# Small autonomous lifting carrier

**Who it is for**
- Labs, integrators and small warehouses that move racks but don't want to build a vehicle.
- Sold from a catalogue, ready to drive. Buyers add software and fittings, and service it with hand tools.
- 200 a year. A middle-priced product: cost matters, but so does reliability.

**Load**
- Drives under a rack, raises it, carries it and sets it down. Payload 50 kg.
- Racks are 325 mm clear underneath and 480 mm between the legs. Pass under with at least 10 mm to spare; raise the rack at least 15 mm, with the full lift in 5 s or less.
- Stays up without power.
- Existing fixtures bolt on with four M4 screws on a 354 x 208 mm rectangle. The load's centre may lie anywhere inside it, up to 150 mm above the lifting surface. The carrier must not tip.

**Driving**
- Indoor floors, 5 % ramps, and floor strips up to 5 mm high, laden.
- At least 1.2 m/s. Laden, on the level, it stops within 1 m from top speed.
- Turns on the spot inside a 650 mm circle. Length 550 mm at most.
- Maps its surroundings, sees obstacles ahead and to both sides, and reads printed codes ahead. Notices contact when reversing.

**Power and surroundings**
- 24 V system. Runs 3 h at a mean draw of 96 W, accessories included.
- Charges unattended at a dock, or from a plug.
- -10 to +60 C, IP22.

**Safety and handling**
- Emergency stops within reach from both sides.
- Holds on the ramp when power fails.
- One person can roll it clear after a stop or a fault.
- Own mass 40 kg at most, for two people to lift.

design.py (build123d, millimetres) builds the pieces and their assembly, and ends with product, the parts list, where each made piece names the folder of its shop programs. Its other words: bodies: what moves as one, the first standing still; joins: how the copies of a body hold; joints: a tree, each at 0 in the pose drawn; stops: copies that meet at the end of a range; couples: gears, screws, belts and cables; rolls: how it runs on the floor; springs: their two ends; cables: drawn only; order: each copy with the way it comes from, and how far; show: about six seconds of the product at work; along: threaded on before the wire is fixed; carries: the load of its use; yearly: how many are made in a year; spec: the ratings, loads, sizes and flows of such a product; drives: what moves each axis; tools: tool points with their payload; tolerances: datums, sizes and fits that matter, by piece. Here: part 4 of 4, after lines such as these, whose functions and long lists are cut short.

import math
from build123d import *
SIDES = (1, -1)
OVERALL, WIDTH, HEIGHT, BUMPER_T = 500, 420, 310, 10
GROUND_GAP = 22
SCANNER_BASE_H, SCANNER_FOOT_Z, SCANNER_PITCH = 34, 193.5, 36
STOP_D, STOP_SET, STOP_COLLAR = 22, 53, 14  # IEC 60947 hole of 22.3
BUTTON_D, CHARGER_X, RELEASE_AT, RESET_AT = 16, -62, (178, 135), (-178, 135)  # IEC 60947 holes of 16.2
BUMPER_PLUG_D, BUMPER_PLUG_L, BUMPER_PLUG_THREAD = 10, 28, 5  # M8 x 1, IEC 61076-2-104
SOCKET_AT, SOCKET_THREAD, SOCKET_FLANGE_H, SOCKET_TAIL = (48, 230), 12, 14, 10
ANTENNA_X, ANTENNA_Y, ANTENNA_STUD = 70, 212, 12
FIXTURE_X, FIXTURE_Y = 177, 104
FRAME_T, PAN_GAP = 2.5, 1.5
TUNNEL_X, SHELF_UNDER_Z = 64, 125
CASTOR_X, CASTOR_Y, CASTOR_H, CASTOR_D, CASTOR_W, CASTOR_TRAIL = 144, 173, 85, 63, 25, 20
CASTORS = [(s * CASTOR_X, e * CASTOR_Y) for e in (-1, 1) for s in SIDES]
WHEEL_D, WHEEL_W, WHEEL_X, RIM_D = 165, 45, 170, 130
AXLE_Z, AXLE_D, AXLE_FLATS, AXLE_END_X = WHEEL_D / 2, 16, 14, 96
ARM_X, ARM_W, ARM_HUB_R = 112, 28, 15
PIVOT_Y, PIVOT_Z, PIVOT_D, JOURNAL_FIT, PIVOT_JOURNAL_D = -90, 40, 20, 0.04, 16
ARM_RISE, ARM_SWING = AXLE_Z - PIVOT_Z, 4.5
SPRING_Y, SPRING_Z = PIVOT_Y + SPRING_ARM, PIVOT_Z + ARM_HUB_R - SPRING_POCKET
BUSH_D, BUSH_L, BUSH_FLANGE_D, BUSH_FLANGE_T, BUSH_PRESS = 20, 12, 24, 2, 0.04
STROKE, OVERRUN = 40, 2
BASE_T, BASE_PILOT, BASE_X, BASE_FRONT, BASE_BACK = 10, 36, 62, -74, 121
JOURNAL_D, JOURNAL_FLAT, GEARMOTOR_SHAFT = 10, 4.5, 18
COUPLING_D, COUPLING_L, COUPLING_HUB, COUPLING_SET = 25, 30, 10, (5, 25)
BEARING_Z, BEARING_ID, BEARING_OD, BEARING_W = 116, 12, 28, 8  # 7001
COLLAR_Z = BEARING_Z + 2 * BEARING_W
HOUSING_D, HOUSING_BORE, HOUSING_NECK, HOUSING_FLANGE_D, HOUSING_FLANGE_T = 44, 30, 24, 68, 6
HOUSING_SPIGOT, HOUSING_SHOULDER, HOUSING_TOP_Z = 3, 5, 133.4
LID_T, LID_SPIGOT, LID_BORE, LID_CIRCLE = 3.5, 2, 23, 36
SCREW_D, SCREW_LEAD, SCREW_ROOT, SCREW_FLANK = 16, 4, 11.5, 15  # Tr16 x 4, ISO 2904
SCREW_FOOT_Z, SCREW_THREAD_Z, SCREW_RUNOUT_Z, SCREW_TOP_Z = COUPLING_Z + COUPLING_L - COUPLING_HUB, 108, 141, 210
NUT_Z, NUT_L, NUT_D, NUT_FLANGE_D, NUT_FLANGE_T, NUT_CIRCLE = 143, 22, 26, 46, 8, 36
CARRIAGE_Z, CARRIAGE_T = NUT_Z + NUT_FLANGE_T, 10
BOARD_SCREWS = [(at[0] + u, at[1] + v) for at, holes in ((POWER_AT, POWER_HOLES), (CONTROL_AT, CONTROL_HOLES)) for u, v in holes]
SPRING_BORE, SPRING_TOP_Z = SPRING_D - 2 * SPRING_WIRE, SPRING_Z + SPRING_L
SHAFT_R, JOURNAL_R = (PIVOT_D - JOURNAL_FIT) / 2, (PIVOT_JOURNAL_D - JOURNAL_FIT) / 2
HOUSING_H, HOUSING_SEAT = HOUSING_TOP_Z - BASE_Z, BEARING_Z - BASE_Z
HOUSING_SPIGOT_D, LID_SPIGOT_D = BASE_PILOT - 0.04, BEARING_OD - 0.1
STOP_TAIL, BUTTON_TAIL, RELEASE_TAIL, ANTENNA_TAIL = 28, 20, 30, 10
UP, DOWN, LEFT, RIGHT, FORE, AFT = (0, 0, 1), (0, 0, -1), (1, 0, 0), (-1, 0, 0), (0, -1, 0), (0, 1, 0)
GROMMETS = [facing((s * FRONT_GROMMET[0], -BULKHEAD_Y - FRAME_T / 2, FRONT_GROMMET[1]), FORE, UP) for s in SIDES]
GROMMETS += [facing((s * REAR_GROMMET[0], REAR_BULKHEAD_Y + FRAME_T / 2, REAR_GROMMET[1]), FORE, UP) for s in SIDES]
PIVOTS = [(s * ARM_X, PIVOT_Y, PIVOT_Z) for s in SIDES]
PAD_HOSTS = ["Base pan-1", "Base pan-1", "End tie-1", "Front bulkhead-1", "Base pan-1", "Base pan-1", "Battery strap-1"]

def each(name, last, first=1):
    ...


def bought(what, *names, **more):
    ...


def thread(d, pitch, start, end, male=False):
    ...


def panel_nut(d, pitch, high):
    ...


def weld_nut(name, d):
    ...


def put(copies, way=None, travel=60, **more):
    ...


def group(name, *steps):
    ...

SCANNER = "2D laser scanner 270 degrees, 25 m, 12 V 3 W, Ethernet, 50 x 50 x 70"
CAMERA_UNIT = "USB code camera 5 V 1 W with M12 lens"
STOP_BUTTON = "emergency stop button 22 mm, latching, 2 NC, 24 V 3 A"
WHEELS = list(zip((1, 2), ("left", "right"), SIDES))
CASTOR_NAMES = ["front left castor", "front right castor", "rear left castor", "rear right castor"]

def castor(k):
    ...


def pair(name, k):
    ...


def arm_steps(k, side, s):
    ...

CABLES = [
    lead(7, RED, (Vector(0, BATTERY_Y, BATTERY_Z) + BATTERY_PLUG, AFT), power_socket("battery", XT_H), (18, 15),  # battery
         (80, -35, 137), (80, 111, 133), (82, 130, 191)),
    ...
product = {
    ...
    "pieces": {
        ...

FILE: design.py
        **bought("push-in wire saddle 20 x 14 for a 4.8 hole in 2 to 2.5 mm sheet", "Wire saddle", finish="#e6e2d6 plastic", material="PA6", grams=1),
        **bought("closed-cell EPDM foam T seal 12 x 4, one wing self-adhesive, cut to 385", "Seam seal", finish="#0c0c0c foam", material="foam", grams=3),
        **bought("lithium battery pack 24 V 20 Ah, 28 cells 21700 of 5 Ah, with handle, protection board and thermistor", "Battery", finish="#27406e plastic", material="ABS", grams=2700),
        **bought("servo driver 20 to 36 V, 10 A, 20 A peak, CAN, two-channel safe torque off, brake chopper", "Motor driver", finish="#202124 paint", material="aluminium", grams=280),
        **bought("braking resistor 5 ohm 50 W in aluminium case", "Brake resistor", finish="aluminium", material="aluminium", grams=60),
        **bought("fanless navigation computer 12 V 15 W, 2 x Ethernet, RS-232, USB", "Computer", finish="#44484d paint", material="aluminium", grams=600),
        **bought("industrial Wi-Fi router 12 V 4 W with antenna socket", "Router", finish="#35506b paint", material="aluminium", grams=220),
        **bought("safety relay 24 V, two channels, manual reset, inputs for two stop buttons and a switch strip, two instant contacts and one delayed by 0.5 s, 6 A", "Safety relay", finish="#e3b90e plastic", material="PA6", grams=140),
        **bought("remote control receiver 5 V with antenna socket", "Remote receiver", finish="black plastic", material="ABS", grams=35),
        **bought("inertial measurement unit, 6 axes, 5 V, serial", "Inertial unit", finish="#a8352a paint", material="aluminium", grams=30),
        **bought(SCANNER, "Laser scanner", finish="#151517 paint", material="aluminium", grams=130,
                 threads=[thread(3, 0.5, [x, y, 0], [x, y, 7]) for x in (-SCANNER_PITCH / 2, SCANNER_PITCH / 2) for y in (-SCANNER_PITCH / 2, SCANNER_PITCH / 2)]),
        **bought(SCANNER, "Scanner window", finish="#14305e plastic", material="PC", grams=30),
        **bought(CAMERA_UNIT, "Camera", finish="#0b0b0b plastic", material="ABS", grams=45),
        **bought(CAMERA_UNIT, "Camera lens", finish="clear", material="glass", grams=1),
        **bought(STOP_BUTTON, "Stop button", finish="#e3b90e plastic", material="PA6", grams=30, threads=[thread(STOP_D, 1, [0, 0, 0], [0, 0, -STOP_TAIL], True)]),
        **bought(STOP_BUTTON, "Stop mushroom", finish="#c0281e plastic", material="PA6", grams=12),
        **bought("panel nut M22 x 1", "Stop button nut", **panel_nut(STOP_D, 1, 4)),
        **bought("push button 16 mm, 1 NO, 24 V 2 A", "Reset button", finish="chrome", material="brass C360", grams=14, threads=[thread(BUTTON_D, 1, [0, 0, 0], [0, 0, -BUTTON_TAIL], True)]),
        **bought("momentary push button 16 mm, 2 NO and 1 NC, 30 V 3 A", "Brake release button", finish="chrome", material="brass C360", grams=20, threads=[thread(BUTTON_D, 1, [0, 0, 0], [0, 0, -RELEASE_TAIL], True)]),
        **bought("charger socket GX16, 2 poles, 7 A", "Charger socket", finish="chrome", material="zinc", grams=14, threads=[thread(BUTTON_D, 1, [0, 0, 0], [0, 0, -BUTTON_TAIL], True)]),
        **bought("M8 panel socket, 4 poles, keyed, 30 V 4 A", "Bumper socket", finish="chrome", material="brass C360", grams=14,
                 threads=[thread(SOCKET_THREAD, 1, [0, 0, 0], [0, 0, -SOCKET_TAIL], True), thread(8, 1, [0, 0, SOCKET_FLANGE_H], [0, 0, SOCKET_FLANGE_H - BUMPER_PLUG_THREAD - 2])]),
        **bought("M8 cable plug, 4 poles, keyed, 30 V 4 A", "Bumper plug", finish="black plastic", material="PA6", grams=6, threads=[thread(8, 1, [0, 0, 0], [0, 0, -BUMPER_PLUG_THREAD], True)]),
        **bought("panel nut M16 x 1", "Panel nut", **panel_nut(BUTTON_D, 1, 3)),
        **bought("puck antenna with M12 stud", "Antenna", finish="black plastic", material="ABS", grams=25, threads=[thread(ANTENNA_STUD, 1, [0, 0, 0], [0, 0, -ANTENNA_TAIL], True)]),
        **bought("panel nut M12 x 1", "Antenna nut", "Socket nut", **panel_nut(ANTENNA_STUD, 1, 3)),
        **bought("self-adhesive foam safety bumper 450 x 80 x 10 with switch mat, 24 V", "Bumper", finish="black rubber", material="rubber EPDM", grams=140),
        **bought("crimp ring lug M5, 2.5 mm2", "Ring lug", finish="tin", material="copper", grams=1),
        **bought("RJ45 feed-through socket, D size", "Service socket", finish="#77787a plastic", material="PA6", grams=18),
        **bought("SWITCH rocker", "Main switch", finish="black plastic"),

        **bought("ISO4762 M5x16", "Nut screw"), **bought("ISO4762 M5x20", "Post screw"), **bought("ISO4762 M5x25", "Housing screw"),
        **bought("ISO4762 M6x16", "Base screw, thread lock"), **bought("ISO4762 M6x20", "Column screw"), **bought("ISO4762 M6x25", "Rail screw", "Hanger screw"),
        **bought("ISO4762 M6x30", "Axle screw, thread lock", "Block screw"),
        **bought("ISO7380 M3x6", "Board screw", "Hatch screw", "Unit screw, nylon patch", "Arch screw, nylon patch", "Duct screw, nylon patch"),
        **bought("ISO7380 M3x8", "Scanner screw", "Camera screw", "Flag screw"),
        **bought("ISO7380 M3x10", "Lid screw, thread lock", "Service screw"), **bought("ISO7380 M4x6", "Keeper screw, thread lock"),
        **bought("ISO7380 M4x10", "Strap screw, nylon patch", "Tray screw, thread lock", "Sensor screw, thread lock", "Charging block screw"),
        **bought("ISO7380 M5x8", "Shell screw, thread lock"), **bought("ISO7380 M5x10", "Castor screw, thread lock"),
        **bought("ISO7380 M5x25", "Spring screw, thread lock"), **bought("ISO7380 M6x16", "Stop plate screw"),
        **bought("ISO10642 M3x6", "Deck screw", "Seat screw", finish="#707274 paint"), **bought("ISO10642 M5x16", "Plate screw", finish="#b9babb paint"),
        **bought("ISO4026 M4x8", "Coupling set screw, thread lock"), **bought("ISO2338 4x10", "Base dowel", "Shell dowel", "Nut dowel"),
        # With their fine threads, the thin nuts M12 x 1 and M8 x 1 are sold as DIN 439
        **bought("ISO4035 M12x1", "Bearing locknut, thread lock"),
        **bought("ISO4035 M8x1", "End switch nut"), **bought("ISO4032 M5", "Contact nut"), **bought("DIN6799 12", "Pivot clip"),
        **bought("ISO4035 M5", "Contact back nut"), **bought("ISO10511 M3", "Service nut"),
        **weld_nut("Camera nut", 3), **weld_nut("Shelf nut", 4), **weld_nut("Castor nut", 5), **weld_nut("Spring nut", 5),
        **bought("INSERT M3x4", "Seat insert"), **bought("STANDOFF M3x10", "Standoff"),
    },
    "bodies": {
        "frame": ["Base pan-1"],
        "lift screw": ["Lift screw-1", "Gearmotor shaft-1", "Coupling-1", "Bearing locknut, thread lock-1", *each("Coupling set screw, thread lock", 2), *each("Bearing inner ring", 2)],
        "platform": ["Carriage-1", "Lift nut-1", "Nut dowel-1", "Lift plate-1", "Switch flag-1", *each("Flag screw", 2), *each("Nut screw", 4),
                     "Guide block-1", "Block hanger-1", *each("Block screw", 4), *each("Hanger screw", 4), *each("Post", 3), *each("Post screw", 3),
                     *each("Plate skirt", 2), *each("Long rib", 2), *each("Cross rib", 2), *each("Post socket", 3), *each("Plate screw", 3)],
        **{f"{side} arm": [f"Suspension arm-{k}", f"Axle cap-{k}", f"Hub motor stator-{k}", f"Wheel brake-{k}", f"Arm buffer-{k}", *pair("Pivot bush", k),
                           *pair("Axle screw, thread lock", k)] for k, side, _ in WHEELS},
        **{f"{side} wheel": [f"Hub motor rotor-{k}", f"Tyre-{k}"] for k, side, _ in WHEELS},
        **{f"{name} fork": [f"Castor fork-{k}"] for k, name in enumerate(CASTOR_NAMES, 1)},
        **{f"{name} wheel": [f"Castor wheel-{k}"] for k, name in enumerate(CASTOR_NAMES, 1)},
    },
    "joins": [
        # Frame: MIG stitch welds
        *[[copy, "Base pan-1", "weld"] for copy in ("Front bulkhead-1", "Rear bulkhead-1", "End tie-1", *each("Lift ledge", 2), *each("Outrigger", 4), *each("Droop stop", 2))],
        *[[copy, "Base pan-1", "weld"] for copy in each("Spring nut", 2) + each("Shelf nut", 8)],  # projection welded
        *[[f"Castor nut-{k}", f"Outrigger-{(k + 3) // 4}", "weld"] for k in range(1, 17)],  # projection welded
        # Shell: TIG, dressed flush outside; the feet are plug welded through their slots, so that they sit flat on the pan
        ["Front wall-1", "Rear wall-1", "weld"],
        *[[copy, "Camera bracket-1", "weld"] for copy in each("Camera nut", 2)],
        *[[copy, "Front wall-1", "weld"] for copy in (*each("Pocket floor", 2), *each("Pocket wall", 2), *each("Side rim", 2), "End rim-1", *each("Shell foot", 2), "Camera bracket-1", "Camera tube-1")],
        *[[copy, "Rear wall-1", "weld"] for copy in (*each("Button floor", 2), *each("Pocket wall", 4, 3), *each("Side rim", 2), "End rim-2", *each("Shell foot", 6, 3), "Hatch frame-1")],
        *[[wall, floor, "weld"] for wall, floor in zip(each("Pocket wall", 4), each("Pocket floor", 2) + each("Button floor", 2))],
        # Lift plate: TIG stitch welds from below
        *[[copy, "Lift plate-1", "weld"] for copy in (*each("Plate skirt", 2), *each("Long rib", 2), *each("Cross rib", 2), *each("Post socket", 3))],
        ["Plate skirt-1", "Plate skirt-2", "weld"],
        *[[f"Pivot bush-{k}", f"Suspension arm-{(k + 1) // 2}", "press"] for k in range(1, 5)],
        *[[f"Base dowel-{k}", f"Lift ledge-{k}", "press"] for k in (1, 2)],
        ["Shell dowel-1", "Shell foot-1", "press"], ["Shell dowel-2", "Shell foot-4", "press"], ["Nut dowel-1", "Lift nut-1", "press"],
        *[[copy, "Board tray-1", "press"] for copy in each("Standoff", len(BOARD_SCREWS))],  # self-clinching: the sheet flows into a groove under a knurled head
        *[[copy, "Scanner seat-1", "press"] for copy in each("Seat insert", 4)],  # knurled, and melted in with a hot tip
        *[[f"Grommet-{k}", "Front bulkhead-1" if k < 3 else "Rear bulkhead-1", "snap"] for k in range(1, len(GROMMETS) + 1)],
        *[[copy, "Base pan-1", "snap"] for copy in each("Lead grommet", 2) + each("Wire saddle", 4)], *[[copy, "Board tray-1", "snap"] for copy in each("Wire saddle", 6, 5)],
        ["Wall grommet-1", "Rear wall-1", "snap"], ["Main switch-1", "Rear deck-1", "snap"],
        ["Seam seal-1", "Rear deck-1", "glue"], ["Scanner gasket-1", "Scanner seat-1", "glue"],
        ["Wiper-1", "Front deck-1", "glue"], ["Wiper-2", "Rear deck-1", "glue"], ["Wiper-3", "Rear deck-1", "glue"],
        *[[copy, host, "glue"] for copy, host in zip(each("Battery pad", 7), PAD_HOSTS)], ["Bumper-1", "Rear wall-1", "glue"],
        ["Camera lens-1", "Camera-1", "glue"],  # the glass comes mounted in the bought camera's barrel
    ],
    "joints": [
        # The lift's range is its stroke and the overrun from each end switch to its rubber stop
        # On a flat floor the arms stand at 0: they swing only where the floor rises or dips under a wheel
        {"name": "lift", "type": "slide", "on": "frame", "moves": "platform", "at": [0, 0, CARRIAGE_Z], "axis": UP, "range": [-OVERRUN, STROKE + OVERRUN]},
        {"name": "lift screw", "type": "hinge", "on": "frame", "moves": "lift screw", "at": [0, 0, COLLAR_Z], "axis": DOWN},
        *[{"name": f"{side} suspension", "type": "hinge", "on": "frame", "moves": f"{side} arm", "at": PIVOTS[k - 1], "axis": LEFT, "range": [-ARM_SWING, ARM_SWING]} for k, side, _ in WHEELS],
        *[{"name": f"{side} wheel", "type": "hinge", "on": f"{side} arm", "moves": f"{side} wheel", "at": [s * WHEEL_X, 0, AXLE_Z], "axis": LEFT} for _, side, s in WHEELS],
        *[{"name": f"{name} swivel", "type": "hinge", "on": "frame", "moves": f"{name} fork", "at": [x, y, CASTOR_H], "axis": UP} for name, (x, y) in zip(CASTOR_NAMES, CASTORS)],
        *[{"name": f"{name} wheel", "type": "hinge", "on": f"{name} fork", "moves": f"{name} wheel", "at": [x, y + CASTOR_TRAIL, CASTOR_D / 2], "axis": LEFT} for name, (x, y) in zip(CASTOR_NAMES, CASTORS)],
    ],
    "stops": [
        {"joint": "lift", "at": -OVERRUN, "between": ["Block hanger-1", "Lift buffer-1"]},
        {"joint": "lift", "at": STROKE + OVERRUN, "between": ["Carriage-1", "Lift buffer-3"]},
        *[{"joint": f"{side} suspension", "at": ARM_SWING, "between": [f"Arm buffer-{k}", "Base pan-1"]} for k, side, _ in WHEELS],
        *[{"joint": f"{side} suspension", "at": -ARM_SWING, "between": [f"Suspension arm-{k}", f"Droop buffer-{k}"]} for k, side, _ in WHEELS],
    ],
    "springs": [
        {"copy": f"Arm spring-{k}", "from": ["frame", [s * ARM_X, SPRING_Y, SPRING_TOP_Z]], "to": [f"{side} arm", [s * ARM_X, SPRING_Y, SPRING_Z]]} for k, side, s in WHEELS
    ],
    "couples": [{"follows": "lift screw", "drive": "lift", "ratio": 360 / SCREW_LEAD, "between": ["Lift screw-1", "Lift nut-1"]}],
    "drives": [
        *[{"joint": f"{side} wheel", "by": [f"Hub motor stator-{k}", f"Hub motor rotor-{k}"], "rated": 5, "peak": 10, "speed": 834, "brake": True} for k, side, _ in WHEELS],
        {"joint": "lift", "by": ["Lift gearmotor-1", "Gearmotor shaft-1"], "rated": 1000, "peak": 1500, "speed": 10},
    ],
    "rolls": {"along": FORE, "wheels": [[f"{side} wheel", f"Tyre-{k}"] for k, side, _ in WHEELS] + [[f"{name} wheel", f"Castor wheel-{k}"] for k, name in enumerate(CASTOR_NAMES, 1)]},
    "tools": [{"on": "Lift plate-1", "at": [0, 0, HEIGHT], "payload_kg": 50}],
    # The load goes by posts, nut, screw and lift base into the pan, and from there by the outriggers into the four castors
    "carries": [{"on": ["Lift plate-1"], "newtons": 490}],
    "cables": CABLES,
    "order": [
        # Frame, shell and plate are coated once they are welded, and the harness is laid in ducts and saddles before the lift goes in: neither is a step here
        put("Base pan-1"), put(each("Spring nut", 2) + each("Shelf nut", 8), DOWN, 110),
        *[step for k in range(1, 5) for step in (group(f"outrigger {k}", put(f"Outrigger-{k}"), put(each("Castor nut", 4 * k, 4 * k - 3), UP, 45)), put(f"@outrigger {k}", DOWN, 110))],
        *[put(f"Lift ledge-{k}", path=[[-4 * s, 0, 0], [0, 0, 80]]) for k, _, s in WHEELS], *[put(f"Droop stop-{k}", (s, 0, 0), 20) for k, _, s in WHEELS],
        put(["Front bulkhead-1", "Rear bulkhead-1", "End tie-1"], UP, 110),
        put(each("Base dowel", 2), UP, 15), put(each("Grommet", 2), FORE, 15), put(each("Grommet", 4, 3), AFT, 15), put(each("Lead grommet", 2), UP, 15),
        put(["Wire saddle-1", "Wire saddle-3", "Wire saddle-4"], RIGHT, 15), put("Wire saddle-2", LEFT, 15), put(each("Droop buffer", 2), UP, 15),
        put("Pivot shaft-1", LEFT, 210), put("Shaft keeper-1", path=[[0, 0, 5], [40, 0, 0]]), put(each("Keeper screw, thread lock", 2), LEFT, 15),
        *[put(castor(k), DOWN, 30) for k in range(1, 5)], put(each("Castor screw, thread lock", 16), DOWN, 20),
        put(each("Motor driver", 2), AFT, 25), put(each("Unit screw, nylon patch", 4), AFT, 25),
        put(["Computer-1", "Router-1"], UP, 90), put(each("Unit screw, nylon patch", 10, 7), FORE, 50),
        put(["Motor driver-3", "Safety relay-1"], AFT, 120), put("Brake resistor-1", UP, 120), put(each("Unit screw, nylon patch", 16, 11), UP, 120),
        put("Remote receiver-1", UP, 80), put(each("Unit screw, nylon patch", 6, 5), AFT, 25),
        group("contacts", put("Charging block-1"), put(each("Charging contact", 2), DOWN, 25), put(each("Contact back nut", 2), UP, 15),
              put(each("Ring lug", 2), UP, 15), put(each("Contact nut", 2), UP, 15)),
        put("@contacts", UP, 140), put(each("Charging block screw", 2), DOWN, 15),
        *arm_steps(*WHEELS[0]), *arm_steps(*WHEELS[1]),
        put(each("Wiring duct", 2), UP, 20), put(each("Duct screw, nylon patch", 4), UP, 25), put(each("Duct lid", 2), UP, 10),
        group("lift",
              put("Lift base-1"), put("Guide column-1", UP, 10), put(each("Column screw", 4), DOWN, 30), put("Guide rail-1", FORE, 10), put(each("Rail screw", 3), FORE, 40),
              put(each("Lift buffer", 2), UP, 15), put(["Lift gearmotor-1", "Gearmotor shaft-1"], DOWN, 30), put("Coupling-1", UP, 30), put("Coupling set screw, thread lock-1", LEFT, 15),
              group("spindle",
                    put("Lift screw-1"), put(["Bearing inner ring-2", "Bearing outer ring-2"], DOWN, 50), put(["Bearing inner ring-1", "Bearing outer ring-1"], DOWN, 40),
                    put("Bearing locknut, thread lock-1", DOWN, 30), put("Bearing housing-1", DOWN, 60), put("Bearing lid-1", UP, 90), put(each("Lid screw, thread lock", 4), UP, 20)),
              put("@spindle", UP, 40), put(each("Housing screw", 4), UP, 30), put("Coupling set screw, thread lock-2", LEFT, 25),
              put("Lift nut-1", UP, 72, lead=SCREW_LEAD, at=[0, 0, NUT_Z]),
              put("Nut dowel-1", UP, 15),
              put("Inertial unit-1", UP, 30), put(each("Sensor screw, thread lock", 4, 3), UP, 30),
              group("carriage",
                    put("Carriage-1"), put("Switch flag-1", RIGHT, 10), put(each("Flag screw", 2), RIGHT, 15),
                    put("Block hanger-1", DOWN, 10), put(each("Hanger screw", 4), UP, 30), put("Guide block-1", AFT, 60), put(each("Block screw", 4), FORE, 35),
                    put(each("Post", 3), UP, 20), put(each("Post screw", 3), DOWN, 30)),
              put("@carriage", UP, 140), put(each("Nut screw", 4), UP, 30),
              group("stop", put("Stop plate-1"), put(each("Lift buffer", 4, 3), DOWN, 15)),
              put("@stop", UP, 20), put(each("Stop plate screw", 2), UP, 25),
              group("switches", put("Switch upright-1"), put(each("End switch", 2), RIGHT, 25), put(each("End switch nut", 2), LEFT, 20), put(each("End switch nut", 4, 3), RIGHT, 25)),
              put("@switches", RIGHT, 70), put(each("Sensor screw, thread lock", 2), UP, 20)),
        put("@lift", UP, 190), put(each("Base screw, thread lock", 4), UP, 30),
        group("tray", put("Board tray-1"), put(each("Standoff", len(BOARD_SCREWS)), DOWN, 15), put(each("Wire saddle", 6, 5), AFT, 15),
              put("Bumper socket-1", UP, 15), put("Socket nut-1", DOWN, 15)),
        put("@tray", UP, 140), put(each("Tray screw, thread lock", 4), UP, 20), put(["Power board-1", "Control board-1"], UP, 130), put(each("Board screw", len(BOARD_SCREWS)), UP, 20),
        put(each("Battery pad", 6), UP, 190), put("Battery-1", UP, 190),
        group("strap", put("Battery strap-1"), put("Battery pad-7", DOWN, 55)),
        put("@strap", UP, 90), put(each("Strap screw, nylon patch", 4), UP, 20),
        group("shell",
              group("bracket", put("Camera bracket-1"), put(each("Camera nut", 2), FORE, 25)),
              put("Front wall-1"), put("Camera tube-1", AFT, 20), put("@bracket", AFT, 20), put("Rear wall-1", AFT, 20), put("Hatch frame-1", FORE, 20),
              put(each("Pocket floor", 2) + each("Button floor", 2), DOWN, 210), put(each("Pocket wall", 4), UP, 30),
              put(["Shell foot-1", "Shell foot-3"], RIGHT, 10), put(["Shell foot-2", "Shell foot-4"], LEFT, 10), put(each("Shell foot", 6, 5), FORE, 10),
              put(each("Side rim", 2) + each("End rim", 2), UP, 10), put(each("Shell dowel", 2), DOWN, 120),
              put(["Camera-1", "Camera lens-1"], AFT, 30), put(each("Camera screw", 2), AFT, 15),
              *[put([f"Stop button-{k}", f"Stop mushroom-{k}"], UP, 60) for k in (1, 2)], put(each("Stop button nut", 2), DOWN, 35),
              put("Wall grommet-1", AFT, 10), put("Bumper-1", AFT, 60)),
        put("@shell", UP, 300), put(each("Shell screw, thread lock", 6), DOWN, 15), put("Bumper plug-1", UP, 15),
        group("hatch", put("Service hatch-1"), put("Charger socket-1", AFT, 30), put("Panel nut-1", FORE, 25)),
        put("@hatch", AFT, 30), put(each("Hatch screw", 4), AFT, 15),
        group("front cover",
              put("Scanner seat-1"), put(each("Seat insert", 4), UP, 10), put(["Laser scanner-1", "Scanner window-1"], UP, 40), put(each("Scanner screw", 4), DOWN, 15),
              put("Scanner gasket-1", UP, 50), put("Front deck-1", UP, 50), put(each("Seat screw", 4), UP, 15), put("Wiper-1", DOWN, 10)),
        group("rear cover",
              put("Rear deck-1"), put(each("Wiper", 3, 2), DOWN, 10), put("Main switch-1", UP, 25), put("Service socket-1", UP, 30), put(each("Service screw", 2), UP, 15),
              put(each("Service nut", 2), DOWN, 30), put(each("Antenna", 2), UP, 20), put(each("Antenna nut", 2), DOWN, 15),
              put(["Reset button-1", "Brake release button-1"], UP, 35), put(each("Panel nut", 3, 2), DOWN, 35), put("Seam seal-1", DOWN, 10)),
        put("@rear cover", UP, 120), put("@front cover", UP, 120), put(each("Deck screw", 12), UP, 15),
        group("plate",
              put("Lift plate-1"), put(each("Post socket", 3), DOWN, 20), put(each("Long rib", 2), DOWN, 30), put(each("Cross rib", 2), DOWN, 30),
              put("Plate skirt-1", DOWN, 30), put("Plate skirt-2", DOWN, 30)),
        put("@plate", UP, 30), put(each("Plate screw", 3), UP, 25),
    ],
    "show": [
        {"move": {"roll": 300}, "seconds": 1.5},
        {"move": {"lift": STROKE}, "seconds": 2},
        {"move": {"roll": 240, **{f"{name} swivel": 180 for name in CASTOR_NAMES}}, "seconds": 0.5},
        {"move": {"roll": -200}, "seconds": 1.5},
        {"move": {"lift": 0}, "seconds": 2},
    ],
    "tolerances": {
        "Bearing housing": {"general": "ISO 2768-mK", "datums": [[0, HOUSING_D / 2, 0], [HOUSING_SPIGOT_D / 2, 0, -HOUSING_SPIGOT / 2]],
                            "features": [{"at": [BEARING_OD / 2, 0, HOUSING_SEAT + BEARING_W], "size": "H7", "position": 0.05, "ra": 1.6},
                                         {"at": [HOUSING_SPIGOT_D / 2, 0, -HOUSING_SPIGOT / 2], "size": "js7"}]},
        "Bearing lid": {"general": "ISO 2768-mK", "features": [{"at": [LID_SPIGOT_D / 2, 0, LID_SPIGOT / 2], "size": "js9"}]},
        "Lift screw": {"general": "ISO 2768-mK", "features": [{"at": [BEARING_ID / 2, 0, -BEARING_W], "size": "js6", "ra": 0.8},
                                                              {"at": [0.01 - JOURNAL_D / 2, 0, SCREW_FOOT_Z + COUPLING_HUB / 2 - COLLAR_Z], "size": "js7"}]},
        "Lift base": {"general": "ISO 2768-mK", "datums": [[HOUSING_D, 0, BASE_T], [BASE_PILOT / 2, 0, BASE_T / 2]],
                      "features": [{"at": [BASE_PILOT / 2, 0, BASE_T / 2], "size": "H7"}]},
        "Suspension arm": {"general": "ISO 2768-mK", "features": [{"at": [0, 0, BUSH_D / 2], "size": "H7"}]},
        "Pivot shaft": {"general": "ISO 2768-mK", "features": [{"at": [0, SHAFT_R, 0], "size": "js7"}, *[{"at": [0, JOURNAL_R, s * ARM_X], "size": "js7", "ra": 0.8} for s in SIDES]]},
        "Base pan": {"general": "ISO 2768-mK", "features": [{"at": [s * (TUNNEL_X + FRAME_T / 2), PIVOT_Y, PIVOT_Z - GROUND_GAP + PIVOT_D / 2], "size": "H8"} for s in SIDES]},
    },
    # The watts are the mean draw, accessories included; the wheels alone can take 400
    "spec": {"size": [WIDTH, OVERALL, HEIGHT], "grams": 35400, "volts": 24, "watts": 96, "run_hours": 3, "ip": 22, "celsius": [-10, 60],
             "loads": [{"on": "Lift plate-1", "newtons": 490, "way": DOWN, "at": [FIXTURE_X, FIXTURE_Y, HEIGHT]}]},
}
